**Folding crop-spraying quadcopter, 10 litres**

**Who and why**
- Growers and spraying contractors with small, steep or wet fields that a tractor can't enter.
- They buy from farm dealers, who also do the repairs. One person drives it to the field and flies it.

**What it must do**
- Carry 10 L (10 kg) of spray liquid.
- Spray at least 2 L/min, over a swath of at least 3.5 m from 2 m up.
- Hover for 8 minutes at full take-off mass with a fifth of the battery left.
- Bear 150 N of lift at each rotor.
- Survive a 3 g landing, fully loaded, on one side.

**Size and mass**
- Dry, without battery: 14 kg at most.
- Folded: within 850 mm square. Height, open or folded: 625 mm at most.
- Ground clearance: at least 80 mm.
- One person folds or unfolds it in 2 minutes without tools.

**Environment**
- 0 to 40 °C, dust, drifting spray chemicals, and a rinse after each day's work.

**Must fit**
- The customer's battery: 12 cells, 44.4 V, 16 Ah, 4.3 kg, 190 × 120 × 75 mm, held by 25 mm straps.
- Standard spray tips with a 15 mm flange, under 11/16-16 UN caps.

**Service**
- A dealer changes the tank or an arm with hand tools.
- The tank comes off without opening the electronics housing.

**Making**
- 3,000 aircraft a year.
- We are a specialist maker of spraying equipment. Assembly is by hand at benches, so alignment must come from the pieces and not from a fitter's eye.
- We can't pay for separate tooling for each corner of the aircraft.

## Design

**What 26 kg asks of four rotors**

I budget 11.8 kg for the dry aircraft. With 10 kg of liquid and the 4.3 kg pack it takes off at 26.1 kg, or 256 N, so each rotor hovers at 64 N.

Disc size settles the flying time. A 710 mm propeller sweeps 0.396 m². The air passes through it at √(64 / (2 × 1.2 × 0.396)) = 8.2 m/s, which is 525 W in theory and about 780 W at the shaft at two thirds efficiency. That is 2.4 N m at 3100 rpm and about 20 A per motor, or 82 A with the electronics and pump. Four fifths of 16 Ah then last 0.8 × 16 / 82 × 60 = 9.4 minutes. Power rises as the disc shrinks, so a 600 mm propeller would give 7.9 minutes and miss the target. A much larger one fails elsewhere. I want the blades to fold back along the arm, and the 323 mm blade still ends short of the fold, 400 mm from the rotor.

The motors sit 708 mm out, 1416 mm across the diagonal. Neighbouring shafts are 1001 mm apart, so the tips pass with 291 mm between them.

Each motor drives its propeller directly: 100 rpm/V, with a stator 81 mm across and 20 mm high. It is rated at 2.7 N m against the 2.4 of hover, and peaks at 5 N m against the 4.2 that full thrust takes at 4080 rpm. Thrust goes with speed squared, so full thrust is 64 × (4080/3100)² = 111 N. The 150 N in the brief leaves the structure a margin over that.

**Liquid below, battery between**

The tank hangs under the body, and the pack lies on a plate in the tank's top. I consider the pack lowest of all, where it is easy to reach. The pump's underside is about 120 mm up, so a 75 mm pack below it would leave some 45 mm of clearance. Longer legs would cure that, but the battery leads, sized for 234 A, would have to run round the tank. Between tank and body they stay short, and the pack slides in from the rear.

The tank is HDPE, rotation moulded with a 3 mm wall. Blow moulding is quicker, but its wall would stretch thin round fixing points that stand 10 mm into the tank. Here the wall closes round 21 blind inserts, so no screw hole reaches the liquid. Rotation moulding gives no good thread, so both necks are moulded separately, threaded on a lathe and spin-welded on.

Four bent 5052 brackets, 20 × 6 mm, carry tank and pack from the leg frames. Shared evenly, 16.5 kg puts 40 N on each at a 36 mm lever: 40 × 36 / 120 = 12 MPa per g. The front ones take more, by estimate 19 MPa.

**An arm that lift can't fold**

Folding the arms upward makes a narrow package. But the 150 N of lift, 400 mm out, would then turn the arm about its own pivot, and the lock alone would hold 60 N m. The folded pods would also stand about 930 mm high. Folded downward, they would hang about 40 mm off the ground, half the clearance asked for. I fold sideways about a vertical pivot. Lift bends that pivot but can't open it, even with the lock loose.

The pivot stands 27 mm to one side of the arm, which lets it swing 130° past the body. For the lock I compare a spring latch with a screwed sleeve. A latch with 0.1 mm of play, 27 mm from the pivot, lets the rotor wander 1.5 mm. The sleeve has a 1:10 cone that wedges two overlapping half tubes together without play. Six turns undo its M44 × 2 thread, and it then slides clear. Tightened, it can travel 5 mm further than its new position, which takes up 0.5 mm of wear or swelling on the diameter.

The hinge halves are die-cast A380: 12,000 of each a year carry the tools, and one shape serves all four corners. The outer tube is carbon, 35 × 31 mm. At the hinge's mouth it sees 150 × 332 = 50 N m, or 31 MPa. Aluminium of that size would add about 0.34 kg per aircraft. The short inner tube is 6061, because it takes rivets and rivet nuts. Where it enters the body it carries 82 N m, or 52 MPa.

The body is moulded in PA6-GF30, with a 92 mm deep socket for each arm. No screw crosses the tubes, so the harness goes through with its plugs on. A loose coil in the outer tube pays out 55 mm when the arm folds.

**Pods that breathe**

The speed controller lies on the floor of a die-cast pod, which is its heat sink. Air enters by slots in that floor, rises between the coils and is thrown out by vanes under the rotating cap. A sealed motor would keep spray out but lose this cooling. I choose the open one, with potted electronics. Varnished coils and sealed bearings must still be specified to the suppliers.

The steel ring that holds the magnets is pressed 0.1 mm tight on an aluminium cap. From 20 °C down to freezing the cap shrinks away by (23 − 12) × 10⁻⁶ × 85 × 20 = 0.02 mm, so most of the grip remains. Heat tightens it: the ring, already strained by up to 0.12%, is near yield, so the fit must also be worked out hot. A pin through clamp and tube sets each rotor upright without a fitter's judgement.

Blades are moulded nylon. At 4400 rpm one pulls about 0.07 × 0.155 × 461² = 2.3 kN, or 20 MPa across the 118 mm² beside its pivot hole. They need two hands, as neighbouring rotors turn opposite ways. That is the one place where corners differ in tooling.

**Spray and current**

A bought 5 L/min diaphragm pump feeds one flat-fan tip under each rotor. A size 015 tip passes 0.57 L/min at 2.8 bar, so four at the pump's 3.5 bar pass about 2.5 L/min. Four motors at their 58 A peak draw 232 A, so I choose a 250 A anti-spark battery socket and clamp it to a leg. The motor branches have no fuses, because a blown one would drop the aircraft.

**Building it and taking it apart**

Each arm is built at the bench with its pod and motor, pushed to its stop in the body and screwed from above and below. The distribution board follows on the bottom cover, then the leg frames, the fitted-out tank, the nozzles, the avionics and the canopy. Propellers go on last, after the motors have run bare.

To remove the tank, a dealer raises the aircraft and undoes four bracket bolts, three plugs under the body and four push-in hoses. The canopy stays shut. An arm takes longer: canopy and avionics plate come off to reach its plugs.

**Against the brief**

Met:
- Mass: 11.8 kg budgeted. Adding up the pieces suggests 12.6 kg, which is still under 14 but must be weighed.
- Folded size: 2 × (299 + 32 + 37) = 736 mm at most against 850, with the blades laid back along the arms. Height is 567 mm against 625.
- Ground clearance: 101 mm, under the outlet elbow, against 80.
- Folding without tools, the battery's fit (120 mm between strap slots 124 mm apart, 190 on a 205 mm bed, 75 under about 90), the standard tips (15 mm flange, 11/16-16 UN cap), and both service jobs with hand tools.
- Alignment from pins, stops and jigs, and shared tooling for all corners, but for the blades' two hands.

To be tested:
- Capacity, estimated at 10.1 L to the foot of the filler neck. With so little to spare, the volume must be taken from the model before the mould is made.
- Flow, which needs about 2.2 bar to reach the tips, and swath.
- Hover time, 9.4 minutes by calculation, or 9.0 if the dry aircraft weighs 12.6 kg.
- The 150 N case. If the pivot takes it alone, I estimate 146 MPa at one corner of the fork's heel against a yield of 160. This is the thinnest margin in the load cases. That corner needs a detailed stress calculation, and more metal if it falls short, before the die is cut.
- The landing, taken at 26.9 kg to be safe. A full tank brings the centre of mass about 15 mm forward, so a front leg takes some 490 N, not half of the load. It reaches 245 MPa against a yield of 275, and the worst inserts in the nylon body see about 0.8 kN each; their hold in damp, warm nylon must be measured.
- The two-minute fold with its four straps, the fence and its margin, the temperature range, and resistance to dust, spray and rinsing.

Some weaknesses stay open. Four rotors can't survive the loss of one, and 26 kg then comes down on whoever is below. So the flight controller must stop the other three at once, take off only with a fence set, and keep the aircraft inside it, at 5 m/s at most and no more than 20 m above the lowest ground there. None of this is in the model yet. From that height it falls for √(2 × 20 / 9.8) = 2.0 s and drifts 10 m. The fence stands 20 m inside ground cleared of people, the pilot included. That leaves as much again for braking and wind, but may leave an unsprayed edge. Spraying 2 m up, the aircraft can follow a slope through only 20 − 2 = 18 m of height inside one fence. A field that rises further is sprayed in strips across the slope, each with its own fence and cleared ground. Take-off mass is above 25 kg, where many flying rules tighten. The maker must still find out whether growers can clear that ground, leave that edge and fly that mass. The fold's friction brake holds an arm only to about 20° of tilt, and beyond that a swinging arm can trap the hand of whoever carries the aircraft. Four 25 mm webbing straps with cam buckles must therefore be added to the parts list and come in the box. Each goes round a folded arm, next to the pod's clamp, and round the hinge that this pod lies beside. With the aircraft on its side, an arm of 1.3 kg turns with 1.3 × 9.8 × 0.4 = 5.1 N m at worst, which the strap, pulling 0.25 m off the pivot, holds with 20 N. Fastening four takes some of the two minutes, and the risk remains for whoever forgets one, until the hinge is given a catch that holds the folded arm. The straps go back in the box before flight, as a loose end could reach a propeller. The full tank's centre lies 40 mm forward, which costs each front rotor 2 N.

design.py (build123d, millimetres) builds the pieces and their assembly, and ends with product, the parts list, where each made piece names the folder of its shop programs. Its other words: bodies: what moves as one, the first standing still; joins: how the copies of a body hold; joints: a tree, each at 0 in the pose drawn; stops: copies that meet at the end of a range; cables: drawn only; order: each copy with the way it comes from, and how far; show: about six seconds of the product at work; carries: the load of its use; yearly: how many are made in a year; spec: the ratings, loads, sizes and flows of such a product; drives: what moves each axis; tools: tool points with their payload; balances: it walks, flies, swims or balances. Part 1 of 4:

FILE: design.py
"""Folding quadcopter for crop spraying, 10 litres, 1416 mm between opposite motors. The filler end, +y, is the front."""

import functools
from collections import namedtuple
from math import asin, atan2, cos, degrees, hypot, radians, sin, tan

from build123d import *


# ---------------------------------------------------------------- layout
ARM_Z = 485  # arm axes above the ground
ARM_ANGLES = (45, 135, 225, 315)
MOTOR_R = 708
FOLD_R = 308
DRAFT = 1
RIB_DRAFT = 0.6
M3_CLEAR, M4_CLEAR, M5_CLEAR = 3.4, 4.5, 5.5
PILOT_D, PILOT_DEPTH, TAPPING_CLEAR = 2.4, 10, 3.2  # for 2.9 mm tapping screws

# ---------------------------------------------------------------- canopy; z from the arm axes
PLAN = ((55, 159), (134, 80), (116, 0))  # end corner, side corner, waist
CANOPY_WALL = 2.4
CANOPY_RIM = 24
CANOPY_TAIL = ((-124, CANOPY_RIM), (-157, 2))  # y, z: the skirt dips over the rear wall
SKIRT_LEAN = 5
CANOPY_EDGE_R = 4
# y, crown z, crease x and z, foot x and z, z at the side
ROOF = ((-180, 36, 78, 34, 104, 33, 32), (-120, 56, 80, 47, 104, 42, 39), (-60, 73, 78, 60, 102, 46, 42), (0, 81, 76, 69, 100, 46, 40),
        (60, 79, 69, 68, 95, 46, 38), (120, 60, 56, 54, 84, 41, 34), (180, 28, 42, 28, 72, 27, 26))
ROOF_SIDE = 150
CANOPY_SCREWS = [(s * x, y) for x, y in ((44, -138), (113, -65), (113, 65)) for s in (1, -1)]
POST_TOP, CANOPY_SEAT = 36, 39

# ---------------------------------------------------------------- body; z from the arm axes
BODY_TOP, BODY_BOTTOM = 28, -30
BODY_INSET = 3.8  # inside the canopy's rim
BODY_LEAN = 5
BODY_WALL = 3
FLOOR_TOP = BODY_BOTTOM + BODY_WALL
COLLAR_D, COLLAR_END = 45, 160
BAY_APOTHEM, BAY_TOP = 64, 21
BAY_BOSS_R, BAY_BOSS_D = 74, 6
BAY_BOSSES = [(BAY_BOSS_R * cos(radians(a + 22.5)), BAY_BOSS_R * sin(radians(a + 22.5))) for a in range(0, 360, 45)]
RING_X, TIE_Y = 86, 20
PLATE_BOSSES = [(x, y) for x in (RING_X, -RING_X) for y in (TIE_Y, -TIE_Y)]
SOCKET_D, SOCKET_STOP = 41, 68
ROOT_BOLTS, ROOT_BOLT_SEAT = (97, 128), 23  # short screws from above and below leave the bore to the harness
ROOT_NUT, ROOT_NUT_SINK = (6, 7.4, 6.5), 0.5  # countersunk rivet nut M4 as set: shank, head, length; it lies under the tube's face
RIB, RIB_TOP = 1.6, 19
RIBS = (((66, 0), (120, 0)), ((RING_X, 0), (RING_X, 38)), ((RING_X, TIE_Y), (130, TIE_Y)), ((113, 65), (131, 61)), ((0, 66), (0, 79)), ((38, 86), (30, 86)),
        ((65, 113), (44, 138)), ((44, 138), (44, 165)), ((14, 129), (14, 165)))  # one quarter
SADDLE_RIBS, SADDLE_HALF = (88, 107, 126), 34
POCKETS, POCKET_HALF, POCKET_TOP = ((66.8, 112.6), (115, 140.2)), 18.5, -8  # under each socket
SHELF, SHELF_TOP, SHELF_WALL = ((94.4, 69), (108, 55.4), (140, 48), (140, 114.6)), 3, 2.4  # under each side post
PAD_Y, PAD_SIZE, PAD_TOP = 104, (60, 50), 12
SEAL_T, SEAL_W, SEAL_BACK, SEAL_CORNERS = 4.5, 3, 5.1, (5, 1)  # the canopy's skirt squeezes its width by 28%
COVER_APOTHEM, COVER_CORNER, COVER_T, GASKET_T = 75, 6, 2.5, 1
GASKET_GAP = 0.7 * GASKET_T
COVER_TOP = BODY_BOTTOM - GASKET_GAP
GROMMETS, BATTERY_WIRE, BATTERY_PAD = ((-10, 0), (10, 0)), 9.5, (14, 6.5)  # plus and minus, 4 AWG; their pad and its hole
LEAD_SOCKETS, LEAD_SOCKET_HOLE = ((-16, 55), (16, 55), (16, -55)), 8.2  # pump, flow meter, radar
GROMMET_HOLE, SEAL_ON_WIRE = 14, 0.9  # a seal's hole is a tenth under its wire
GASKET_STOP_D = 5.6
BOARD_APOTHEM, BOARD_T, BOARD_Z = 50, 2, -8
BOARD_SCREWS = ((44, 0), (0, 44), (-44, 0), (0, -44))
XT60_R, XT60_PITCH, XT60_H, XT60_END = 28, 7.2, 8.4, 23  # from the board's middle to the sockets' pins
XT30_AT, XT30_PITCH, XT30_TOP = ((-13, 43), (-13, -43)), 5, 17  # pump and power module
END_COVER = (72, 22, 3)
END_PORT_D, END_GASKET_D = 12, 19  # a way for an accessory's lead
END_COVER_Z, END_COVER_SCREW_X, GROOVE_PITCH = -16, 31, 9
AVIONICS_T, FOAM_T = 2, 2
MODULE_X = 43

# ---------------------------------------------------------------- arm and fold; x along the arm from the fold
TUBE_D, TUBE_WALL = 35, 2
TUBE_BORE = TUBE_D - 2 * TUBE_WALL
TUBE_PLAY, LEAD_IN = 0.1, 0.8  # in every socket for an arm's tube
ROOT_TUBE_END = -17
ARM_TUBE_START, ARM_TUBE_L = 15, 340  # bonded over one and a half diameters
HINGE_D, HINGE_START, HINGE_FLANGE = 42, -63, -14
HINGE_RIVETS, HINGE_SEAT, RIVET_HOLE, RIVET_GRIP = (-54, -27), 20.6, 3.1, 5.3
PIVOT_Y = -27
FORK_R, FORK_GAP, FORK_TOP, FORK_HEEL = 9, 17, 22, -22
HEEL_SLOTS, HEEL_SLOT = (-11, 0, 11), 5
LUG_R, LUG_HALF, LUG_PLAY, LUG_ROOT = 8.5, 16.5, 0.3, -13
LUG_GROOVES, LUG_GROOVE = (-7, 0, 7), (3, 1.2)  # heights; width and depth
LUG_POCKETS, LUG_POCKET_D = ((-18, 11.5), (-18, -11.5)), 2.6  # they core the two lumps where lug and shell meet
BUSH_D, BUSH_HEAD_D, PIVOT_CORE = 8, 10, 7.4
FOLD_WASHER = (16, 8.2, FORK_GAP - LUG_HALF)
FOLD_SPRING, FOLD_SPRING_FITTED = (15, 5.2, 0.7, 1.25), 0.85  # outside, bore, thickness, free height; 780 N brake the fold with 1.6 N m
FOLD_ANGLE = 130
LAP_L, LAP_D, LAP_BORE, CONE_START, SCARF = 30, (46.4, 44.4), 37, 10, 2
LOCK_THREAD, LOCK_PITCH, LOCK_TURNS = 44, 2, 10  # M44 x 2 leaves 3.2 mm of wall under its root
THREAD_START, THREAD_END, MOUTH_D, MOUTH_END = 33, 50, 41.4, 68
SLEEVE_D, SLEEVE_TIP_D = 51, 46
TAKE_UP = 5  # a wide, damp or worn sleeve goes so much further onto the cone before it meets the lug or its thread ends
SLEEVE_START, SLEEVE_CONE, SLEEVE_END = FORK_R + TAKE_UP, 52, 68
SLEEVE_THREAD = (THREAD_START + TAKE_UP, THREAD_END + TAKE_UP)
ARM_PIN_X, ARM_PIN_HOLE = 26, 3.1  # in the neutral plane and clear of the thread
PLUG_L, PLUG_FACE, PLUG_SLIT = 8, 2, 1.5
ARM_WIRES, WIRE_R = ((4.2, -30), (4.2, 210), (2, 90)), 2.6  # diameter and angle of plus, minus and signal
HARNESS_D, TWIST_R, TWIST_TURNS = 10.5, 10, 3  # over its braided sleeve

# ---------------------------------------------------------------- pod and motor; z from the arm axis, the arm toward -x
POD_D, POD_TOP, POD_BOTTOM, POD_WALL = 88, 15, -15, 2.8
POD_FLOOR, HEAT_PAD_D, HEAT_PAD_TOP = -12, 52, -10
CLAMP_START, CLAMP_END, CLAMP_D, CLAMP_GAP = -93, FOLD_R + ARM_TUBE_START + ARM_TUBE_L - MOTOR_R, 41, 1
CLAMP_EAR_X, CLAMP_EAR_Y, CLAMP_EAR_L = -76, 28.5, 22
CLAMP_SCREWS = [(CLAMP_EAR_X + x, y) for x in (-6, 6) for y in (24, -24)]
CLAMP_EAR, CAP_EAR = 7, 5
MOTOR_SCREW_R = 36
MOTOR_SCREWS = [polar(MOTOR_SCREW_R, a) for a in ARM_ANGLES]
LAMP_X, LAMP_D, LAMP_STUD = -31, 18, 6
ESC_H, MR60_FACE, MR60_END, MR60_PITCH = 5, 2, 18, 6  # the potted board, and the plug for the three phases on it
CABLE_WAY_D = 20  # the arm's plug passes it
POD_PIN, POD_PIN_BOSS = (4, 8), 9  # it sets the rotor's axis upright and keeps the pod on its tube
POD_PIN_Z = -TUBE_BORE / 2 - POD_PIN[1]
# Cooling air enters through the pod's floor and the seam under the bell, rises through carrier and winding, and is thrown out by the vanes under the cap.
INLET, INLET_ANGLES = (28, 38, 3.4), [a + b for a in (-90, 0, 90) for b in range(-30, 31, 12)]  # from r, to r, width
WINDOW, WINDOW_ANGLES = (29, 38, 16), [a + b for a in range(0, 360, 90) for b in (-24, 0, 24)]  # from r, to r, degrees
SPOKE_WINDOW = (17.2, 20.6, 36)
FAN_WAY, FAN_WAYS, FAN_ROOF = (23, 48, 14), 16, 49.5
FLANGE_D, FLANGE_Z = 81, 10
STATOR_D, STATOR_BORE, STATOR_Z, STATOR_H, SLOTS, POLES = 81, 50, 22, 20, 36, 42
TOWER_D, TOWER_TOP = 30, STATOR_Z + STATOR_H
PHASE_R, PHASE_ANGLE, PHASE_HOLE = 33.5, WINDOW_ANGLES[5], 9
PHASE_AT = (PHASE_R * cos(radians(PHASE_ANGLE)), PHASE_R * sin(radians(PHASE_ANGLE)))
SHAFT_D, BEARING_D, BEARING_W, INNER_RING_D = 12, 24, 6, 15.8  # bearing 6901
BELL_BOTTOM, RING_TOP, BELL_TOP, RING_BORE = 17, 47, 52, 85
PRESS, RING_PRESS = 0.04, 0.1  # the cap on its shaft, and in its steel ring, which it shrinks away from in the cold
SHAFT_HEAD_D, SHAFT_HEAD_H, SHAFT_END = 16, 2, FLANGE_Z + 0.6  # short enough for its screw to clamp the narrowest bearings

# ---------------------------------------------------------------- propeller
PROP_R, BLADE_PIVOT = 355, 32
HUB_SCREWS = [(x, y) for x in (12, -12) for y in (12, -12)]
HUB_WEB, HUB_SEAT, HUB_POST_TOP, HUB_POST_D, HUB_END_D, FORGE_DRAFT = 58.5, 59.5, 66, 9, 20, 3
PIVOT_D, PIVOT_FILLET, ROOT_R, ROOT_T = 14, 0.5, 13, 10  # 20 MPa in the eye's net section at 4400 rpm
EYE_RELIEF = 2  # its unloaded side is thinner, so that it meets the neck without a lump
WASHER_D, WASHER_T = 28, 1
BLADE_Z = HUB_SEAT + WASHER_T + ROOT_T / 2
BLADE_SPRING, BLADE_SPRING_FITTED = (28, 14.2, 0.8, 1.8), 1.3  # DIN 2093 C 28; its 630 N hold a blade with 0.6 N m
BRIDGE_Z, BRIDGE_T, BRIDGE_END_R, BRIDGE_WAIST = HUB_SEAT + ROOT_T + 2 * WASHER_T + BLADE_SPRING_FITTED, 4, 10, 14
NECK_L, NECK_W, NECK_T = 19, 24, 5.8
SPUR_L, SPUR_W = 46, 3  # a rib runs from the eye out into the blade
# from the pivot: station, leading edge, trailing edge, thickness, pitch angle
BLADE = ((14, 11, -11, 5.6, 0), (22, 12, -12, 5.6, 4), (32, 17, -18, 5.7, 12), (44, 20, -26, 5.8, 17.5), (56, 20.5, -33.5, 5.8, 19), (66, 20, -37, 5.7, 19),
         (80, 19.4, -37.4, 5.6, 18.5), (110, 18.2, -34.8, 5.3, 16.5), (160, 16.2, -30.2, 4.7, 14), (220, 13.8, -24.7, 3.8, 12), (280, 11.5, -19.2, 3, 10),
         (310, 10.3, -16.4, 2.5, 9.5), (319, 9.2, -14.8, 2.3, 9.5), (PROP_R - BLADE_PIVOT, 6.5, -12, 2, 9.5))

# ---------------------------------------------------------------- nozzle; z from the arm axis
MOUNT_FLANGE_D, MOUNT_FLANGE_T, MOUNT_D, MOUNT_END = 36, 3.5, 17, -70
MOUNT_SCREWS = [polar(13.5, a) for a in ARM_ANGLES]
ROD_D, ROD_BORE, ROD_TOP, ROD_END = 12, 9, -40, -131
ROD_SLOT_Z, ROD_SLOT = -90, (28, 7)
VALVE_Z, NOZZLE_FACE = -153, -180
NOZZLE_THREAD, NOZZLE_PITCH, NOZZLE_TAP = 17.46, 25.4 / 16, 11  # 11/16-16 UN, as on standard spray tips
NOZZLE_CAP_TOP, NOZZLE_CAP_END, NOZZLE_CAP_D, NOZZLE_CAP_WING = -170, -187, 22.5, 15.5

# ---------------------------------------------------------------- landing gear
SKID_X, SKID_Z, SKID_L = 265, 15, 446
LEG_Y, LEG_SPLAY = 62, 20
LEG_D, LEG_WALL = 18, 1.5
LEG_START, LEG_END = 12, 460  # along the leg from the skid's axis
FITTING_D = 24
TEE_L, TEE_H, TEE_BOLT = 38, 34, 24
BRACE_AT, BRACE_RING_L, BRACE_H, BRACE_BOLT_Y, BRACE_HALF, SLIT = (123, 327), 30, 19, 45, 6, 2
BODY_UNDERSIDE = ARM_Z + BODY_BOTTOM
LEG_REACH = (BODY_UNDERSIDE - SKID_Z) / cos(radians(LEG_SPLAY))
LEG_TOP_X = SKID_X - LEG_REACH * sin(radians(LEG_SPLAY))
FOOT_SCREWS = [(x, y) for x in (-24, 2) for y in (17.5, -17.5)]  # from where the leg's axis meets the body
FOOT_INSERT_HOLE, FOOT_INSERT_L, FOOT_BOSS_D = 6.4, 9.5, 11.6  # for heat-set inserts M5 with a 7.1 knurl
LEG_FLANGE_T, LEG_SOCKET_L, LEG_EAR_X, LEG_EAR_SCREWS = 6.5, 46, -14, (-22, -39)
SKID_CAP_D, SKID_CAP_L, SKID_CAP_END = 30, 60, 7

# ---------------------------------------------------------------- tank; z from its widest line
TANK_Z, TANK_WALL, TANK_EDGE_R = 275, 3, 8
TANK_HALF, TANK_REAR, TANK_TOP, TRAY_Z = 154, -140, 65, 49
KEEL_Z, KEEL_SLOPE = -50, 13  # at the rear wall
NOSE_SLOPE, NOSE_Y, NOSE_Z, NOSE_TOP = 58, 292, -25, 55
# facets of the right half: a point, then the bearing and the rise of the outward normal
HULL = (((0, 0, TANK_TOP), 0, 90), ((TANK_HALF, 0, 0), 0, LEG_SPLAY), ((TANK_HALF, 0, 0), 0, -45), ((0, TANK_REAR, 0), -90, 1.5), ((0, TANK_REAR, 0), -90, -1.5),
        ((TANK_HALF, -115, 0), -64, 6), ((TANK_HALF, -115, 0), -64, -6), ((TANK_HALF, -115, -8), -26, -53), ((0, TANK_REAR, KEEL_Z), -90, KEEL_SLOPE - 90),
        ((TANK_HALF, 120, 0), 45, 15), ((TANK_HALF, 120, 0), 45, -28), ((0, 200, 0), 90, 20), ((0, 200, 0), 90, -15))
NOSE = (((0, 0, NOSE_TOP), 0, 90), ((55, 0, 0), 0, 2), ((55, 0, 0), 0, -8), ((55, 261, 0), 45, 2), ((55, 261, 0), 45, -8), ((0, NOSE_Y, 0), 90, 1.5), ((0, NOSE_Y, 0), 90, -1.5),
        ((0, NOSE_Y, NOSE_Z), 90, -NOSE_SLOPE), ((0, 140, 0), -90, 0), ((0, 0, -92), 0, -90))
TRAY = (((0, 0, TRAY_Z), 0, -90), ((88, 0, TRAY_Z), 0, -20), ((0, 113, TRAY_Z), 90, -20))
REAR_STEP = (((0, 0, 41), 0, -90), ((0, -100, 41), 90, -25))
STRAP_WAY = (((0, 0, 55), 0, -90), ((0, 15, 55), 90, -20), ((0, -15, 55), -90, -20))
STRAP_ROWS, CHANNEL_Z = (-62, 0, 62), TRAY_Z - 4  # a channel for a 25 mm strap under each row of the plate's slots
STRAP_CHANNEL = (((0, 0, CHANNEL_Z), 0, -90), ((76, 0, CHANNEL_Z), 0, -50), ((0, 14, CHANNEL_Z), 90, -50), ((0, -14, CHANNEL_Z), -90, -50))
CORNER_DIP = (((0, -110, 31), 90, -76), ((66, 0, 31), 180, -15), ((0, -109, 31), 90, -15))
MOUNT_Y, MOUNT_BACK, EAR_HALF, TANK_BOLT_X = 54, 124, 10, 134
FILLER_Y, FILLER_D, FILLER_TOP, STUB_D, FILLER_HOLE = 238, 86, 81, 78, 68
BEAD_D, BEAD_W, BEAD_H = 80.6, 1.4, 0.8  # the neck's sealing bead
OUTLET_Y, OUTLET_D, SUMP_Z, OUTLET_END, OUTLET_HOLE, OUTLET_BORE = 120, 36, -120, -137, 25, 27
CAP_WALL, CAP_SKIRT, CAP_GASKET, CAP_SQUEEZE, CAP_PITCH, CAP_RELIEF = 3, 20, 2, 0.4, 3, 4.5
G_QUARTER, G_PITCH = 13.16, 1.337  # G1/4
BATTERY_PLATE = ((24, -128), (36, -98), (83, -98), (83, 96), (72, 107))  # right half
PLATE_T, PLATE_SINK = 3, 0.1  # its screws lie under its face, so that the battery has a flat bed
PLATE_SCREWS = [(x, y) for x in (48, -48) for y in (-90, 96)]
INSERT_FLATS, INSERT_D, INSERT_L, INSERT_END_R, INSERT_WAIST = 8, 8.8, 10, 2.5, (7.4, -6)  # blind hexagon inserts, moulded in
INSERT_BOSS_D, INSERT_PROUD = (INSERT_FLATS + INSERT_D) / 2 + 2 * TANK_WALL, 1  # those for pump, meter, radar and tees stand proud
RADAR, RADAR_FLANGE = (72, 70, 19), 6
RADAR_SCREWS = [(x, y) for x in (29, -29) for y in (18, -18)]
PUMP_AT, PUMP_SCREWS = 180, [(x, y) for x in (32, -32) for y in (20, -20)]  # along the keel
PUMP_AXIS, PUMP_PORT = 27, (38, 56, 36)
METER_AT, METER_SCREWS, METER_PORT = (84, -32), ((15, 23), (-15, -23)), (38, 14)  # down the right slope, and y
TEE_AT, MAIN_TEE_AT, TEE_EYE, TEE_RUN, TEE_LIFT = 28, (118, 88), (12, 12), 19, 8
BRACKET_T, BRACKET_W = 6, 20  # a front bracket's knee takes 19 MPa for each g
BRACKET_NECK, BRACKET_END, BRACKET_FLARE = 13, 15, (17, 27)
CLINCH_HOLE = 5.4  # self-clinching nut M4
REDUCER_AT, REDUCER_DIP, REDUCER_L = (-27, 0, -68), 38, 36
HOSE_D, SUCTION_D, TIE_W, TIE_T = 8, 12, 3.6, 1
BARB_L, BARB_UNDER, HOSE_CLIP = 16, 1.5, (6, 0.5)  # a barb is that much under its hose's outside; the clip's band
LEG_TIE_AT, LEG_TIE_BEARING, ARM_TIE_R = 365, 53, (205, 508)

BOTTOM = (Align.CENTER, Align.CENTER, Align.MIN)
TOP = (Align.CENTER, Align.CENTER, Align.MAX)


# ================================================================ features that many pieces share
def slope(angle):
    return tan(radians(angle))


def polar(r, angle):
    return r * cos(radians(angle)), r * sin(radians(angle))


def both_sides(half):
    """A whole outline from its right half."""
    return [*half, *[(-x, y) for x, y in reversed(half) if x]]


def outline(points, radius=0):
    if sum(a[0] * b[1] - a[1] * b[0] for a, b in zip(points, [*points[1:], points[0]])) < 0:
        points = points[::-1]
    with BuildSketch(mode=Mode.PRIVATE) as sketch:
        Polygon(*points, align=None)
        if radius:
            fillet(sketch.vertices(), radius)
    return sketch.sketch


def rectangle(x0, x1, y0, y1, radius=0):
    return outline([(x0, y0), (x1, y0), (x1, y1), (x0, y1)], radius)


def octagon_points(apothem):
    return [polar(apothem / cos(radians(22.5)), a + 22.5) for a in range(0, 360, 45)]


def octagon(apothem, radius=0):
    return outline(octagon_points(apothem), radius)


def turned(profile, along=Axis.Z, mode=Mode.ADD):
    """Revolves (radius, station) points about Z or X."""
    section = Plane.XZ * outline(profile if along == Axis.Z else [(s, r) for r, s in profile])
    return revolve(section, along, mode=mode)


def pin(d, start, end, draft=0, along=Axis.Z, at=(0, 0), mode=Mode.ADD):
    """A round boss or hole, d across at its start, that widens by the draft toward its end. at: the other two coordinates, or a list of such."""
    k, length = [Axis.X, Axis.Y, Axis.Z].index(along), abs(end - start)
    planes = [Plane((*p[:k], start, *p[k:]), z_dir=along.direction * (end - start)) for p in (at if isinstance(at[0], tuple) else [at])]
    add([Solid.make_cone(d / 2, d / 2 + length * slope(draft), length, p) if draft else Solid.make_cylinder(d / 2, length, p) for p in planes], mode=mode)


def hole(d, start, end, draft=0, along=Axis.Z, at=(0, 0)):
    pin(d, start, end, draft, along, at, Mode.SUBTRACT)


def pad(sketch, start, end, draft=0, on=Plane.XY, mode=Mode.ADD):
    """A sketch drawn out from start to end along the plane's normal; it narrows by the draft."""
    return extrude(on.offset(start) * sketch, end - start, taper=draft, mode=mode)


def block(x0, x1, y0, y1, start, end, draft=0, on=Plane.XY, mode=Mode.ADD):
    """A rectangle drawn out from start to end; it narrows by the draft."""
    less = abs(end - start) * slope(draft)
    return prism([(x0, y0), (x1, y0), (x1, y1), (x0, y1)], start, end, 0, less, on, mode)


def inset(points, by):
    """An anticlockwise polygon with its sides moved inward."""
    corners = [Vector(p) for p in points]
    normals = [Vector(0, 0, 1).cross(b - a).normalized() for a, b in zip(corners, [*corners[1:], corners[0]])]
    return [c + (m + n) * (by / (1 + m.dot(n))) for c, m, n in zip(corners, [normals[-1], *normals], normals)]


def prism(points, start, end, inset_start, inset_end, on=Plane.XY, mode=Mode.ADD):
    """A flat-sided solid between two insets of one anticlockwise polygon."""
    a, b = ([on.from_local_coords(p + Vector(0, 0, z)) for p in inset(points, by)] for z, by in ((start, inset_start), (end, inset_end)))
    sides = [[a[k - 1], a[k], b[k], b[k - 1]] for k in range(len(a))]
    solid = Solid(Shell([Face(Wire.make_polygon(corners)) for corners in (a[::-1], b, *sides)]))
    if mode != Mode.PRIVATE:
        add(solid, mode=mode)
    return solid


Drilled = namedtuple("Drilled", "at along d depth tap reamed sunk", defaults=(0, False, 0))  # sunk: the diameter of a countersink


def drill(holes):
    """Holes that are drilled in a jig and end in the drill's point; a tapped one is drawn at its thread's diameter."""
    sections = [outline([(0, 0), ((h.tap or h.d) / 2, 0), ((h.tap or h.d) / 2, h.depth - (h.tap and h.tap - h.d)), *[(h.d / 2, h.depth)] * bool(h.tap), (0, h.depth + h.d / 2 * slope(31))])
                for h in holes]
    add([Plane(h.at, z_dir=h.along) * Solid.revolve(Plane.XZ * section.face(), 360, Axis.Z) for h, section in zip(holes, sections)], mode=Mode.SUBTRACT)
    for h in holes:
        if h.sunk:
            add(Solid.make_cone(h.sunk / 2, 0, h.sunk / 2, Plane(h.at, z_dir=h.along)), mode=Mode.SUBTRACT)


def drilled(blank, holes):
    with BuildPart(mode=Mode.PRIVATE) as piece:
        add(blank)
        drill(holes)
    return piece.part


def thread_core(d, pitch, start, mouth, along=Axis.Z):
    """A moulded bore that leaves the stock for an inside thread."""
    hole(d - pitch, start, mouth, RIB_DRAFT, along)


def ring(outside, bore, length):
    with BuildPart(mode=Mode.PRIVATE) as piece:
        with BuildSketch():
            Circle(outside / 2)
            Circle(bore / 2, mode=Mode.SUBTRACT)
        extrude(amount=length)
    return piece.part


UP, DOWN = (0, 0, 1), (0, 0, -1)
PLUS_X, MINUS_X, PLUS_Y, MINUS_Y = (1, 0, 0), (-1, 0, 0), (0, 1, 0), (0, -1, 0)


# ================================================================ canopy and body
def plan_points():
    (ax, ay), (bx, by), waist = PLAN
    return both_sides([(ax, -ay), (bx, -by), waist, (bx, by), (ax, ay)])


def roof(drop):
    """All that lies under the canopy's roof: a crowned spine between two creases, and a flat deck at each side."""
    sections = []
    for y, crown, crease_x, crease_z, foot_x, foot_z, side_z in ROOF:
        flank, deck = (crease_z - foot_z) / (foot_x - crease_x), (foot_z - side_z) / (ROOF_SIDE - foot_x)
        half = [(ROOF_SIDE, side_z), *[(foot_x + s, foot_z - s * deck) for s in (25, 10, 0)], (foot_x - 8, foot_z + 8 * flank), (crease_x + 4, crease_z - 4 * flank),
                *[(crease_x * f, crown - (crown - crease_z) * f * f) for f in (1, 0.94, 0.7, 0.35, 0)]]
        poles = [Vector(x, y, z - drop) for x, z in both_sides(half)]
        knots = [poles[0], *[(a + b * 4 + c) / 6 for a, b, c in zip(poles, poles[1:], poles[2:])], poles[-1]]
        skirt = Wire.make_polygon([knots[-1], (-ROOF_SIDE, y, -20), (ROOF_SIDE, y, -20), knots[0]], close=False)
        sections.append(Wire([Edge.make_spline(knots, parameters=list(range(len(knots)))), *skirt.edges()]))
    return Solid.make_loft(sections)


@functools.cache
def canopy_form(wall):
    """The canopy as a solid, or the room inside it."""
    low, high = -10, 100
    with BuildPart(mode=Mode.PRIVATE) as form:
        prism(plan_points(), low, high, wall + (low - CANOPY_RIM) * slope(SKIRT_LEAN), wall + (high - CANOPY_RIM) * slope(SKIRT_LEAN))
        corners = [e for e in form.edges() if e.bounding_box().size.Z > 1]
        fillet([e for e in corners if abs(e.center().Y) > 1], CANOPY_EDGE_R + 3 - wall)
        fillet([e for e in form.edges() if e.bounding_box().size.Z > 1 and abs(e.center().Y) < 1], CANOPY_EDGE_R + wall)
        add(roof(wall), mode=Mode.INTERSECT)
        fillet(form.faces().sort_by(Axis.Z)[-1].edges(), CANOPY_EDGE_R - wall)
    return form.part


def under_rim(lift=0):
    """All that lies under the canopy's rim."""
    (y0, z0), (y1, z1) = CANOPY_TAIL
    side = outline([(250, z0 + lift), (y0, z0 + lift), (y1, z1 + lift), (-250, z1 + lift), (-250, -60), (250, -60)])
    return extrude(Plane.YZ * side, 250, both=True, mode=Mode.PRIVATE)


def make_canopy():
    with BuildPart() as room:
        add(canopy_form(CANOPY_WALL))
        hole(10, POST_TOP, POST_TOP + 20, DRAFT, at=CANOPY_SCREWS)
    with BuildPart() as canopy:
        add(canopy_form(0))
        add(room.part, mode=Mode.SUBTRACT)
        add(under_rim(), mode=Mode.SUBTRACT)
        hole(6.2, CANOPY_SEAT, CANOPY_SEAT + 20, DRAFT, at=CANOPY_SCREWS)
        hole(M3_CLEAR, POST_TOP, CANOPY_SEAT, at=CANOPY_SCREWS)
    return canopy.part


def body_inset(z):
    return BODY_INSET + (BODY_TOP - z) * slope(BODY_LEAN)


def rib(a, b):
    run = Vector(b) - Vector(a)
    return block(-0.3, run.length + 0.3, -RIB / 2, RIB / 2, RIB_TOP, FLOOR_TOP - 1, -RIB_DRAFT, Plane(a, x_dir=run, z_dir=UP), Mode.PRIVATE)


FOOT_INSERTS = [(s * (LEG_TOP_X + x), t * LEG_Y + y) for s in (1, -1) for t in (1, -1) for x, y in FOOT_SCREWS]
END_WALL = Plane((0, body_inset(END_COVER_Z) - PLAN[0][1], END_COVER_Z), x_dir=PLUS_X, z_dir=(0, -1, -slope(BODY_LEAN)))


def root_socket():
    """One arm's socket with its saddle ribs, along x."""
    with BuildPart(mode=Mode.PRIVATE) as socket:
        pin(SOCKET_D, BAY_APOTHEM + 2, COLLAR_END, along=Axis.X)
        block(BAY_APOTHEM + 2.5, COLLAR_END, 0.1 - SOCKET_D / 2, SOCKET_D / 2 - 0.1, 1, FLOOR_TOP - 1, -DRAFT)
        for r in ROOT_BOLTS:
            pin(10, ROOT_BOLT_SEAT, 15, DRAFT, at=(r, 0))
        add([rib((r, -SADDLE_HALF), (r, SADDLE_HALF)) for r in SADDLE_RIBS])
        add([rib((SADDLE_RIBS[0], y), (SADDLE_RIBS[-1], y)) for y in (SADDLE_HALF, -SADDLE_HALF)])
    return socket.part


def socket_pockets():
    """What is cored out under one socket."""
    with BuildPart(mode=Mode.PRIVATE) as pockets:
        for start, end in POCKETS:
            block(start, end, -POCKET_HALF, POCKET_HALF, BODY_BOTTOM - 1, POCKET_TOP, DRAFT)
        hole(SOCKET_D, 0, COLLAR_END, along=Axis.X)
        for r in ROOT_BOLTS:
            hole(10, -ROOT_BOLT_SEAT, -15, DRAFT, at=(r, 0))
    return pockets.part


def shelves(wall):
    """The four shelves, or the rooms under them."""
    shelf = prism(SHELF, SHELF_TOP - wall, BODY_BOTTOM - 1, wall + 0.2, wall - 0.2, mode=Mode.PRIVATE)
    return [Rot(0, 0, turn) * half for half in (shelf, shelf.mirror(Plane.XZ)) for turn in (0, 180)]


def round_the_arms(shape):
    return [Rot(0, 0, a) * shape for a in ARM_ANGLES]


@functools.cache
def body_moulding():
    wide, long = PAD_SIZE[0] / 2, PAD_SIZE[1] / 2
    ribs = sorted({tuple((s * x, t * y) for x, y in line) for line in RIBS for s in (1, -1) for t in (1, -1)})
    with BuildPart() as inside:
        pad(octagon(BAY_APOTHEM + BODY_WALL), BAY_TOP, FLOOR_TOP - 1, -RIB_DRAFT)
        pin(BAY_BOSS_D, BODY_BOTTOM + 12, FLOOR_TOP - 1, DRAFT, at=BAY_BOSSES)
        pin(7.5, BAY_TOP, FLOOR_TOP - 1, DRAFT, at=PLATE_BOSSES)
        for y in (PAD_Y, -PAD_Y):
            block(-wide, wide, y - long, y + long, PAD_TOP, FLOOR_TOP - 1, -DRAFT)
        pin(8.3, BODY_TOP, FLOOR_TOP - 1, DRAFT, at=CANOPY_SCREWS)
        pin(FOOT_BOSS_D + 1.4, BODY_BOTTOM + 13, FLOOR_TOP - 1, DRAFT, at=FOOT_INSERTS)
        for x in (END_COVER_SCREW_X, -END_COVER_SCREW_X):
            block(x - 2.6, x + 2.6, -PLAN[0][1], END_WALL.origin.Y + 7, END_COVER_Z + 5, FLOOR_TOP - 1, -DRAFT)
        add([*round_the_arms(root_socket()), *shelves(0), *[rib(*line) for line in ribs]])
    with BuildPart() as room:
        prism(plan_points(), FLOOR_TOP, BODY_TOP, body_inset(FLOOR_TOP) + BODY_WALL, BODY_INSET + BODY_WALL)
        add(inside.part, mode=Mode.SUBTRACT)
    with BuildPart() as underside:
        add(shelves(SHELF_WALL))
        prism(plan_points(), BODY_BOTTOM - 2, SHELF_TOP, body_inset(BODY_BOTTOM) + SHELF_WALL - 0.2, body_inset(BODY_BOTTOM) + SHELF_WALL + 0.2, mode=Mode.INTERSECT)
        add(round_the_arms(socket_pockets()))
        hole(FOOT_BOSS_D, BODY_BOTTOM - 2, SHELF_TOP, RIB_DRAFT, at=FOOT_INSERTS)
    with BuildPart() as collar:
        pin(COLLAR_D, COLLAR_END, COLLAR_END - 20, DRAFT, Axis.X)
    with BuildPart() as bore:
        pin(TUBE_D - 0.3, COLLAR_END, SOCKET_STOP, -RIB_DRAFT, Axis.X)
        pin(TUBE_D + 2 * LEAD_IN, COLLAR_END, COLLAR_END - 1, -45, Axis.X)
        pin(TUBE_BORE - 3, SOCKET_STOP, BAY_APOTHEM - 1, -DRAFT, Axis.X)
    with BuildPart() as upstand:  # it backs the canopy seal
        prism(plan_points(), BODY_TOP, BODY_TOP + SEAL_T, SEAL_BACK, SEAL_BACK + 0.05)
        prism(plan_points(), BODY_TOP, BODY_TOP + SEAL_T, BODY_INSET + BODY_WALL, BODY_INSET + BODY_WALL - 0.05, mode=Mode.SUBTRACT)
    with BuildPart() as body:
        prism(plan_points(), BODY_BOTTOM, BODY_TOP, body_inset(BODY_BOTTOM), BODY_INSET)
        fillet(body.faces().sort_by(Axis.Z)[0].edges(), 1.5)
        add(round_the_arms(collar.part))
        pad(octagon(BAY_APOTHEM), BODY_BOTTOM, BODY_TOP, -RIB_DRAFT, mode=Mode.SUBTRACT)
        for y in (PAD_Y, -PAD_Y):
            block(BODY_WALL - wide, wide - BODY_WALL, y - long + BODY_WALL, y + long - BODY_WALL, PAD_TOP - BODY_WALL, BODY_BOTTOM - 1, -DRAFT, mode=Mode.SUBTRACT)
        pin(8.3, BODY_TOP, POST_TOP, -DRAFT, at=CANOPY_SCREWS)
        hole(4, POST_TOP, POST_TOP - 7.5, at=CANOPY_SCREWS)
        hole(4.8, POST_TOP - 10, BODY_BOTTOM - 1, DRAFT, at=CANOPY_SCREWS)
        hole(3.8, BAY_TOP - PILOT_DEPTH - 2.5, BODY_BOTTOM - 1, DRAFT, at=PLATE_BOSSES)
        hole(FOOT_INSERT_HOLE, BODY_BOTTOM, BODY_BOTTOM + FOOT_INSERT_L + 1, at=FOOT_INSERTS)
        hole(5.5, SHELF_TOP - SHELF_WALL, BODY_BOTTOM + FOOT_INSERT_L, DRAFT, at=sorted(FOOT_INSERTS, key=lambda at: hypot(*at))[-4:])
        hole(PILOT_D, BODY_BOTTOM, BODY_BOTTOM + PILOT_DEPTH, at=BAY_BOSSES)
        hole(PILOT_D, BAY_TOP, BAY_TOP - PILOT_DEPTH, at=PLATE_BOSSES)
        add([room.part, underside.part, *round_the_arms(bore.part)], mode=Mode.SUBTRACT)
        add(upstand.part)
    return body.part


BODY_HOLES = [*[Drilled((*polar(COLLAR_END, a), 0), (*polar(-1, a), 0), TUBE_D, COLLAR_END - SOCKET_STOP) for a in ARM_ANGLES],
              *[Drilled((*polar(r, a), ROOT_BOLT_SEAT), DOWN, 4.2, 2 * ROOT_BOLT_SEAT + 3) for a in ARM_ANGLES for r in ROOT_BOLTS],
              *[Drilled(END_WALL.from_local_coords((x, 0)), -END_WALL.z_dir, d, 10) for x, d in ((END_COVER_SCREW_X, PILOT_D), (-END_COVER_SCREW_X, PILOT_D), (0, END_PORT_D))]]


def make_body():
    return drilled(body_moulding(), BODY_HOLES)


SEAL_EDGES = [[(p.X, p.Y) for p in inset(plan_points(), by)] for by in (SEAL_BACK - SEAL_W, SEAL_BACK)]


def make_canopy_seal():
    with BuildPart() as seal:
        pad(outline(SEAL_EDGES[0], SEAL_CORNERS[0]) - outline(SEAL_EDGES[1], SEAL_CORNERS[1]), 0, SEAL_T)
    return seal.part


def make_end_cover():
    wide, high, thick = END_COVER
    with BuildPart() as cover:
        pad(rectangle(-wide / 2, wide / 2, -high / 2, high / 2, 3), 0, thick, 8)
        for k in range(6):
            x = (k - 2.5) * GROOVE_PITCH
            block(x - 1.2, x + 1.2, -high, high, thick, thick - 1, 10, mode=Mode.SUBTRACT)
        for x in (END_COVER_SCREW_X, -END_COVER_SCREW_X):
            hole(TAPPING_CLEAR, 0, thick, at=(x, 0))
        hole(END_GASKET_D + 0.4, GASKET_GAP, 0, 10)
    return cover.part


def make_end_gasket():
    return ring(END_GASKET_D, END_PORT_D, GASKET_T)


def make_bottom_cover():
    post = BOARD_Z - COVER_TOP
    with BuildPart() as cover:
        pad(octagon(COVER_APOTHEM, COVER_CORNER), 0, -COVER_T, DRAFT)
        pin(6, post, 0, DRAFT, at=BOARD_SCREWS)
        hole(PILOT_D, post, post - PILOT_DEPTH, at=BOARD_SCREWS)
        hole(3, -COVER_T, post - PILOT_DEPTH - 3, -DRAFT, at=BOARD_SCREWS)
        pin(GASKET_STOP_D, 0, GASKET_GAP, -10, at=BAY_BOSSES)
        hole(TAPPING_CLEAR, GASKET_GAP, -COVER_T, at=BAY_BOSSES)
        hole(GROMMET_HOLE, 0, -COVER_T, at=GROMMETS)
        hole(LEAD_SOCKET_HOLE, 0, -COVER_T, at=LEAD_SOCKETS)
    return cover.part


GASKET_APOTHEM, GASKET_HOLE = BAY_APOTHEM - 0.5, GASKET_STOP_D + 0.2


def make_cover_gasket():
    with BuildPart() as gasket:
        pad(octagon(COVER_APOTHEM, COVER_CORNER) - octagon(GASKET_APOTHEM, COVER_CORNER), 0, GASKET_T)
        hole(GASKET_HOLE, 0, GASKET_T, at=BAY_BOSSES)
    return gasket.part


def make_grommet():
    waist, lip = GROMMET_HOLE / 2 + 0.5, GROMMET_HOLE / 2 + 1.5
    with BuildPart() as grommet:
        turned([(0, 1.5), (waist - 1, 1.5), (lip - 0.2, 0), (waist, 0), (waist, -COVER_T), (lip, -COVER_T), (lip - 0.7, -COVER_T - 1.5), (0, -COVER_T - 1.5)])
        hole(SEAL_ON_WIRE * BATTERY_WIRE, 1.5, -COVER_T - 1.5)
    return grommet.part


M8_BACK, M8_FLANGE, M8_NOSE, M8_OUTLET = 9, -3, -10, (20, 0, -19)  # IEC 61076-2-104, from the cover's outer face


def make_lead_socket():
    with BuildPart() as socket:
        pin(8, M8_BACK, M8_NOSE)
        pad(hexagon(12), 0, M8_FLANGE)
    return socket.part


def make_lead_plug():
    reach, _, z = M8_OUTLET
    with BuildPart() as plug:
        pin(11, M8_FLANGE - 1, M8_NOSE - 2)
        pin(9.5, M8_NOSE - 2, z - 5)
        pin(6, reach, 0, 3, Axis.X, (0, z))
        hole(8, M8_FLANGE, M8_NOSE)
    return plug.part


def make_distribution_board():
    with BuildPart() as board:
        pad(octagon(BOARD_APOTHEM), 0, BOARD_T)
        hole(TAPPING_CLEAR, 0, BOARD_T, at=BOARD_SCREWS)
        hole(BATTERY_PAD[1], 0, BOARD_T, at=GROMMETS)
        hole(1.8, 0, BOARD_T, at=[(x + s * XT30_PITCH / 2, y) for x, y in XT30_AT for s in (1, -1)])
        with PolarLocations(XT60_R, 4, ARM_ANGLES[0]), GridLocations(0, XT60_PITCH, 1, 2):
            Cylinder(1.35, BOARD_T, align=BOTTOM, mode=Mode.SUBTRACT)
    return board.part


def make_arm_socket():
    """XT60PW-F: its pins at x = 0, its keyed nose toward +x."""
    with BuildPart() as socket:
        block(-2, 7.6, -7.75, 7.75, 0, XT60_H)
        pad(xt60_key(0), 7.6, 15, on=Plane.YZ)
    return socket.part


def xt60_key(play, half=6.8):
    wide, low, high = half + play, 1 - play, XT60_H - 1 + play
    return outline([(-wide, low), (wide - 2, low), (wide, low + 2), (wide, high - 2), (wide - 2, high), (-wide, high)])


def make_arm_plug():
    with BuildPart() as plug:
        block(7.6, XT60_END, -7.9, 7.9, 0.1, XT60_H - 0.1)
        pad(xt60_key(-0.02), 7.6, 15.4, on=Plane.YZ, mode=Mode.SUBTRACT)
    return plug.part


def xt30_key(play):
    wide, half = 4.3 + play, 1.8 + play
    return outline([(-wide, -half), (wide - 1.2, -half), (wide, 1.2 - half), (wide, half - 1.2), (wide - 1.2, half), (-wide, half)])


def make_outlet_socket():
    with BuildPart() as socket:
        block(-5.1, 5.1, -2.6, 2.6, 0, 5)
        pad(xt30_key(0), 5, 10.5)
    return socket.part


def make_outlet_plug():
    with BuildPart() as plug:
        block(-5.1, 5.1, -2.6, 2.6, 5, XT30_TOP)
        pad(xt30_key(-0.02), 5, 11, mode=Mode.SUBTRACT)
    return plug.part


AVIONICS_PLATE, AVIONICS_SLOTS, AVIONICS_SLOT = (RING_X + 6, 35, 6), (-64, -22, 22, 64), (30, 5)


def make_avionics_plate():
    x, y, corner = AVIONICS_PLATE
    with BuildPart() as plate:
        with BuildSketch():
            RectangleRounded(2 * x, 2 * y, corner)
            with Locations(*PLATE_BOSSES):
                Circle(M3_CLEAR / 2, mode=Mode.SUBTRACT)
            with Locations(*[(at, 0) for at in AVIONICS_SLOTS]):
                SlotOverall(*AVIONICS_SLOT, rotation=90, mode=Mode.SUBTRACT)
        extrude(amount=AVIONICS_T)
    return plate.part


FOAM_PAD = (14, 18, 3)  # half sizes and corner
CONTROLLER, POWER_MODULE, RECEIVER, CAN_HUB, RTK_UNIT = (46, 66, 16), (32, 54, 14), (32, 46, 12), (56, 38, 14), (58, 42, 18)
PLUG_OUT = 5


def make_foam_pad():
    x, y, corner = FOAM_PAD
    with BuildPart() as foam:
        pad(rectangle(-x, x, -y, y, corner), 0, FOAM_T)
    return foam.part


def make_module(size):
    """A cased avionics unit with a row of keyed plugs at each end."""
    wide, long, high = size
    with BuildPart() as module:
        pad(rectangle(-wide / 2, wide / 2, -long / 2, long / 2, 3), 0, high)
        chamfer(module.faces().sort_by(Axis.Z)[-1].edges(), 0.8)
        with Locations((0, 0, high / 2)), GridLocations(8, long, (wide - 6) // 8, 2):
            Box(6.5, 2 * PLUG_OUT, 5)
    return module.part


def make_antenna():
    with BuildPart() as antenna:
        turned([(0, 0), (23, 0), (23, 5), (20, 9), (0, 10)])
    return antenna.part


# ================================================================ arms and folds
ROUND_THE_TUBE = (UP, PLUS_Y, DOWN, MINUS_Y)
ROOT_TUBE_START = SOCKET_STOP - FOLD_R
ROOT_SEAT_D, ROOT_SEATS = TUBE_D - TUBE_PLAY, (COLLAR_END - SOCKET_STOP + 1, ROOT_TUBE_END - HINGE_START + 1)  # turned for body and hinge


def radial(x, way, r):
    return Vector(x, 0, 0) + Vector(way) * r


ROOT_TUBE_HOLES = [*[Drilled(radial(r - FOLD_R, way, TUBE_D / 2), -Vector(way), ROOT_NUT[0], 4, sunk=ROOT_NUT[1] + 2 * ROOT_NUT_SINK) for r in ROOT_BOLTS for way in (UP, DOWN)],
                   *[Drilled(radial(x, way, TUBE_D / 2), -Vector(way), RIVET_HOLE, 4) for x in HINGE_RIVETS for way in ROUND_THE_TUBE]]


def make_root_tube():
    r = ROOT_SEAT_D / 2
    inner, outer = ([(0, end), (r - LEAD_IN, end), (r, end + way * LEAD_IN), (r, end + way * seat), (TUBE_D / 2, end + way * seat)]
                    for end, way, seat in zip((ROOT_TUBE_START, ROOT_TUBE_END), (1, -1), ROOT_SEATS))
    with BuildPart() as tube:
        turned([*inner, *outer[::-1]], Axis.X)
        hole(TUBE_BORE, ROOT_TUBE_START, ROOT_TUBE_END, along=Axis.X)
        drill(ROOT_TUBE_HOLES)
    return tube.part


def scarf(side, end):
    """One side of the lap that the two hinge halves share."""
    return outline([(0, 0), (end, end * slope(SCARF)), (end + side * 0.5, side * 30), (0, side * 30)])


def layer(z0, z1, draft, mode):
    """All between two heights at the pivot, thinning by the draft toward -y."""
    more = -PIVOT_Y * slope(draft)
    block(-60, 60, z0 - more, z1 + more, 0, 45, draft, Plane.XZ, mode)


def braked_layer(half, draft, mode, play=0):
    """A layer whose lower face is square to the pivot for the fold's brake; the upper face takes the draft of both, and the play."""
    pad(outline([(0, -half), (-45, -half), *[(y, half + play + (y - PIVOT_Y) * slope(2 * draft)) for y in (-45, 0)]]), -60, 60, on=Plane.YZ, mode=mode)

def hinge_root_casting():  # the fork's heel is cored into leaves
    stop_normal, stop_run = Vector(polar(1, 270 - FOLD_ANGLE)), Vector(polar(1, -FOLD_ANGLE))
    heel = Vector(0, PIVOT_Y) + stop_normal * LUG_R
    back = -LUG_R - LUG_PLAY
    stop_face = [heel + stop_run * s for s in ((back + 0.1 - heel.X) / stop_run.X, 28)]
    with BuildPart() as slots:
        for z in HEEL_SLOTS:
            layer(z - HEEL_SLOT / 2, z + HEEL_SLOT / 2, -DIE_DRAFT, Mode.ADD)
    with BuildPart() as fork:
        with BuildSketch():
            add(outline([(FORK_HEEL, 0), (FORK_HEEL + 3, PIVOT_Y - 3), (FORK_HEEL + 7, PIVOT_Y - FORK_R), (0, PIVOT_Y - FORK_R), (0, 0)]))
            with Locations((0, PIVOT_Y)):
                Circle(FORK_R)
        extrude(amount=30, both=True)
        braked_layer(FORK_TOP, RIB_DRAFT, Mode.INTERSECT)
        add(slots.part, mode=Mode.SUBTRACT)
    with BuildPart() as gap:
        pad(outline([(20, LUG_ROOT), (back + 0.25, LUG_ROOT), *[(p.X, p.Y) for p in stop_face], (20, stop_face[1].Y)]), -30, 30)
        braked_layer(FORK_GAP, -RIB_DRAFT, Mode.INTERSECT, LUG_PLAY)
    with BuildPart() as root:
        turned([(0, HINGE_START), (HINGE_D / 2 - 1, HINGE_START), (HINGE_D / 2, HINGE_START + 1.5), (HINGE_D / 2, HINGE_FLANGE - 2), (LAP_D[0] / 2, HINGE_FLANGE),
                (LAP_D[0] / 2, CONE_START), (LAP_D[1] / 2, LAP_L), (0, LAP_L)], Axis.X)
        pad(scarf(-1, LAP_L + 1), -30, 30, mode=Mode.SUBTRACT)
        add(fork.part)
        for way in (1, -1):
            add(Solid.make_cone(7, 6.2, 2.6, Plane((sum(HINGE_RIVETS) / 2, 0, way * 19.5), z_dir=(0, 0, way))))
            add(Solid.make_cone(6.2, 1, 0.3, Plane((sum(HINGE_RIVETS) / 2, 0, way * 22.1), z_dir=(0, 0, way))))
        for x in HINGE_RIVETS:
            for way in ROUND_THE_TUBE:
                block(x - 3.2, x + 3.2, -5, 5, HINGE_SEAT, HINGE_SEAT + 1, -30, Plane((0, 0, 0), x_dir=PLUS_X, z_dir=way), Mode.SUBTRACT)
        add(gap.part, mode=Mode.SUBTRACT)
        hole(TUBE_D - 0.5, HINGE_START, ROOT_TUBE_END, -RIB_DRAFT, Axis.X)
        hole(TUBE_D + 1.2, HINGE_START, HINGE_START + 1, -45, Axis.X)
        hole(TUBE_BORE + 2, ROOT_TUBE_END, HINGE_FLANGE, -DRAFT, Axis.X)
        hole(LAP_BORE, HINGE_FLANGE, LAP_L, RIB_DRAFT, Axis.X)
    return root.part


PIVOT_SEAT = FORK_TOP + 0.5  # the bolt bears on the bush's head and draws the lug onto the lower eye, so that it bends neither eye
HINGE_ROOT_HOLES = [Drilled((HINGE_START, 0, 0), PLUS_X, TUBE_D, ROOT_TUBE_END - HINGE_START),
                    Drilled((0, PIVOT_Y, PIVOT_SEAT), DOWN, BUSH_D, 2 * PIVOT_SEAT + 2, reamed=True),
                    Drilled((0, PIVOT_Y, PIVOT_SEAT), DOWN, BUSH_HEAD_D, PIVOT_SEAT - FORK_GAP + 2, reamed=True, sunk=BUSH_HEAD_D + 1.6),
                    *[Drilled(radial(x, way, HINGE_SEAT), -Vector(way), RIVET_HOLE, 6) for x in HINGE_RIVETS for way in ROUND_THE_TUBE]]


def make_hinge_root():
    return drilled(hinge_root_casting(), HINGE_ROOT_HOLES)


def pivot_core(up, mode=Mode.ADD):
    """The upper or lower half of the cast hole for the pivot."""
    pin(PIVOT_CORE, up * (LUG_HALF + 0.5), 0, -DRAFT, at=(0, PIVOT_Y), mode=mode)


def socket_core(mode=Mode.ADD):
    """The cast hole for the arm's tube, with stock for boring."""
    pin(TUBE_D - 0.4, MOUTH_END, ARM_TUBE_START, -RIB_DRAFT, Axis.X, mode=mode)


def hinge_arm_casting():
    wide, deep = LUG_GROOVE
    with BuildPart() as grooves:
        for z in LUG_GROOVES:
            block(-20, 20, z - wide / 2, z + wide / 2, 1 - PIVOT_Y, 45, -DIE_DRAFT, Plane.XZ)
        hole(2 * (LUG_R - deep), -LUG_HALF, LUG_HALF, at=(0, PIVOT_Y))
    with BuildPart() as lug:  # one block over its whole height: it carries the rotor's lift as a couple
        with BuildSketch():
            add(outline([(0.2 - LUG_R, LUG_ROOT - 4), (-LUG_R, PIVOT_Y), (0, PIVOT_Y - LUG_R), (LUG_R - 2, PIVOT_Y - LUG_R), (LUG_R, PIVOT_Y - LUG_R + 2),
                         (LUG_R + 0.4, LUG_ROOT + 3), (0.2, LUG_ROOT + 3), (0.2, LUG_ROOT - LUG_PLAY), (-4, LUG_ROOT - 1)]))
            with Locations((0, PIVOT_Y)):
                Circle(LUG_R)
        extrude(amount=30, both=True)
        braked_layer(LUG_HALF, RIB_DRAFT, Mode.INTERSECT)
    with BuildPart() as half:
        turned([(0, 0), (LAP_D[0] / 2, 0), (LAP_D[0] / 2, CONE_START), (LAP_D[1] / 2, LAP_L), (LOCK_THREAD / 2, LAP_L + 1), (LOCK_THREAD / 2, THREAD_END - 1.3),
                (MOUTH_D / 2, THREAD_END), (MOUTH_D / 2, MOUTH_END - 0.5), (MOUTH_D / 2 - 0.5, MOUTH_END), (0, MOUTH_END)], Axis.X)
        pad(scarf(1, LAP_L + 0.2), -30, 30, mode=Mode.SUBTRACT)
        add(lug.part)
        hole(TUBE_BORE + 1, ARM_TUBE_START, -LUG_R - 1, DIE_DRAFT, Axis.X)
        hole(LUG_POCKET_D, 0.5, -LUG_R - 1, 3, Axis.X, LUG_POCKETS)
        socket_core(Mode.SUBTRACT)
        add(grooves.part, mode=Mode.SUBTRACT)
        for up in (1, -1):
            pivot_core(up, Mode.SUBTRACT)
    return half.part


HINGE_ARM_HOLES = [Drilled((0, PIVOT_Y, LUG_HALF + 0.5), DOWN, BUSH_D, 2 * LUG_HALF + 4, reamed=True, sunk=BUSH_D + 1.6),
                   Drilled((ARM_PIN_X, -LAP_D[0] / 2, 0), PLUS_Y, ARM_PIN_HOLE, 8)]


def make_hinge_arm():
    casting = hinge_arm_casting()
    with BuildPart() as half:
        add(casting)
        hole(TUBE_D + TUBE_PLAY, ARM_TUBE_START, MOUTH_END, along=Axis.X)
        hole(TUBE_D + TUBE_PLAY, MOUTH_END - LEAD_IN, MOUTH_END, 45, Axis.X)
        drill(HINGE_ARM_HOLES)
    return half.part


BUSH_PLAY, BUSH_BORE, BUSH_END, BUSH_SHOULDER = 0.05, 5.1, 0.5 - FORK_TOP, LUG_HALF + 0.1


def make_pivot_bush():
    journal, head = (BUSH_D - BUSH_PLAY) / 2, (BUSH_HEAD_D - BUSH_PLAY) / 2
    with BuildPart() as bush:
        turned([(0, BUSH_END), (journal - 0.4, BUSH_END), (journal, BUSH_END + 0.4), (journal, BUSH_SHOULDER), (head, BUSH_SHOULDER), (head, PIVOT_SEAT), (0, PIVOT_SEAT)])
        hole(BUSH_BORE, BUSH_END, PIVOT_SEAT)
    return bush.part


def lock_sleeve_moulding():
    mouth = (LAP_D[0] + (LAP_D[1] - LAP_D[0]) * (SLEEVE_START - CONE_START) / (LAP_L - CONE_START)) / 2
    waist = SLEEVE_D / 2 - 0.1
    flute = block(-1.1, 1.1, waist - 0.1, waist + 3, SLEEVE_START + 5, SLEEVE_END, -DRAFT, Plane.YZ, Mode.PRIVATE)
    with BuildPart() as sleeve:
        turned([(mouth + 0.5, SLEEVE_START), (waist + 0.5, SLEEVE_START), (waist, SLEEVE_CONE), (SLEEVE_TIP_D / 2, SLEEVE_END), (0, SLEEVE_END), (0, SLEEVE_THREAD[0]),
                (LOCK_THREAD / 2 + 0.1, SLEEVE_THREAD[0]), (LAP_D[1] / 2, LAP_L), (mouth - 0.045, SLEEVE_START + 0.7)], Axis.X)
        hole(MOUTH_D + 0.3, SLEEVE_END, SLEEVE_THREAD[0], RIB_DRAFT, Axis.X)
        add([Rot(a, 0, 0) * flute for a in range(10, 360, 20)], mode=Mode.SUBTRACT)
    return sleeve.part


def make_lock_sleeve():
    moulding = lock_sleeve_moulding()
    with BuildPart() as sleeve:
        add(moulding)
        hole(LOCK_THREAD, *SLEEVE_THREAD, along=Axis.X)
    return sleeve.part


def make_arm_tube():
    with BuildPart() as tube:
        pin(TUBE_D, ARM_TUBE_START, ARM_TUBE_START + ARM_TUBE_L, along=Axis.X)
        chamfer(tube.edges().filter_by(GeomType.CIRCLE), 0.4)
        hole(TUBE_BORE, ARM_TUBE_START, ARM_TUBE_START + ARM_TUBE_L, along=Axis.X)
        hole(ARM_PIN_HOLE, 0, -TUBE_D, along=Axis.Y, at=(ARM_PIN_X, 0))
        hole(POD_PIN[0] + 0.1, 0, -TUBE_D, at=(MOTOR_R - FOLD_R + CLAMP_EAR_X, 0))
    return tube.part


def make_tube_plug():
    """It is slit, so that it goes round the finished harness; the tube squeezes the slit shut."""
    r = TUBE_BORE / 2
    with BuildPart() as plug:
        turned([(0, 0), (r + 0.5, 0), (r + 0.4, PLUG_L - 1.5), (r - 0.7, PLUG_L), (r - 2, PLUG_L), (r - 2.3, PLUG_FACE), (0, PLUG_FACE)])
        hole(SEAL_ON_WIRE * HARNESS_D, 0, PLUG_FACE)
        block(-PLUG_SLIT / 2, PLUG_SLIT / 2, 0, r + 1, 0, PLUG_L, -DRAFT, mode=Mode.SUBTRACT)
    return plug.part


# ================================================================ pods and motors
SPLIT = CLAMP_GAP / 2
DIE_DRAFT, CAST_STOCK = 2, 0.6


def clamp_ears(start, end):
    for side in (1, -1):
        pad(rectangle(CLAMP_EAR_X - CLAMP_EAR_L / 2, CLAMP_EAR_X + CLAMP_EAR_L / 2, *sorted((side * 12, side * CLAMP_EAR_Y)), 4), start, end, DIE_DRAFT)


def half_shell(side, end):
    """The upper or lower half of the tube clamp, before its bore."""
    with BuildPart(mode=Mode.PRIVATE) as shell:
        pin(CLAMP_D, CLAMP_START - 1, end, along=Axis.X)
        block(CLAMP_START, 0, -30, 30, side * SPLIT, side * 30, DIE_DRAFT, mode=Mode.INTERSECT)
    return shell.part
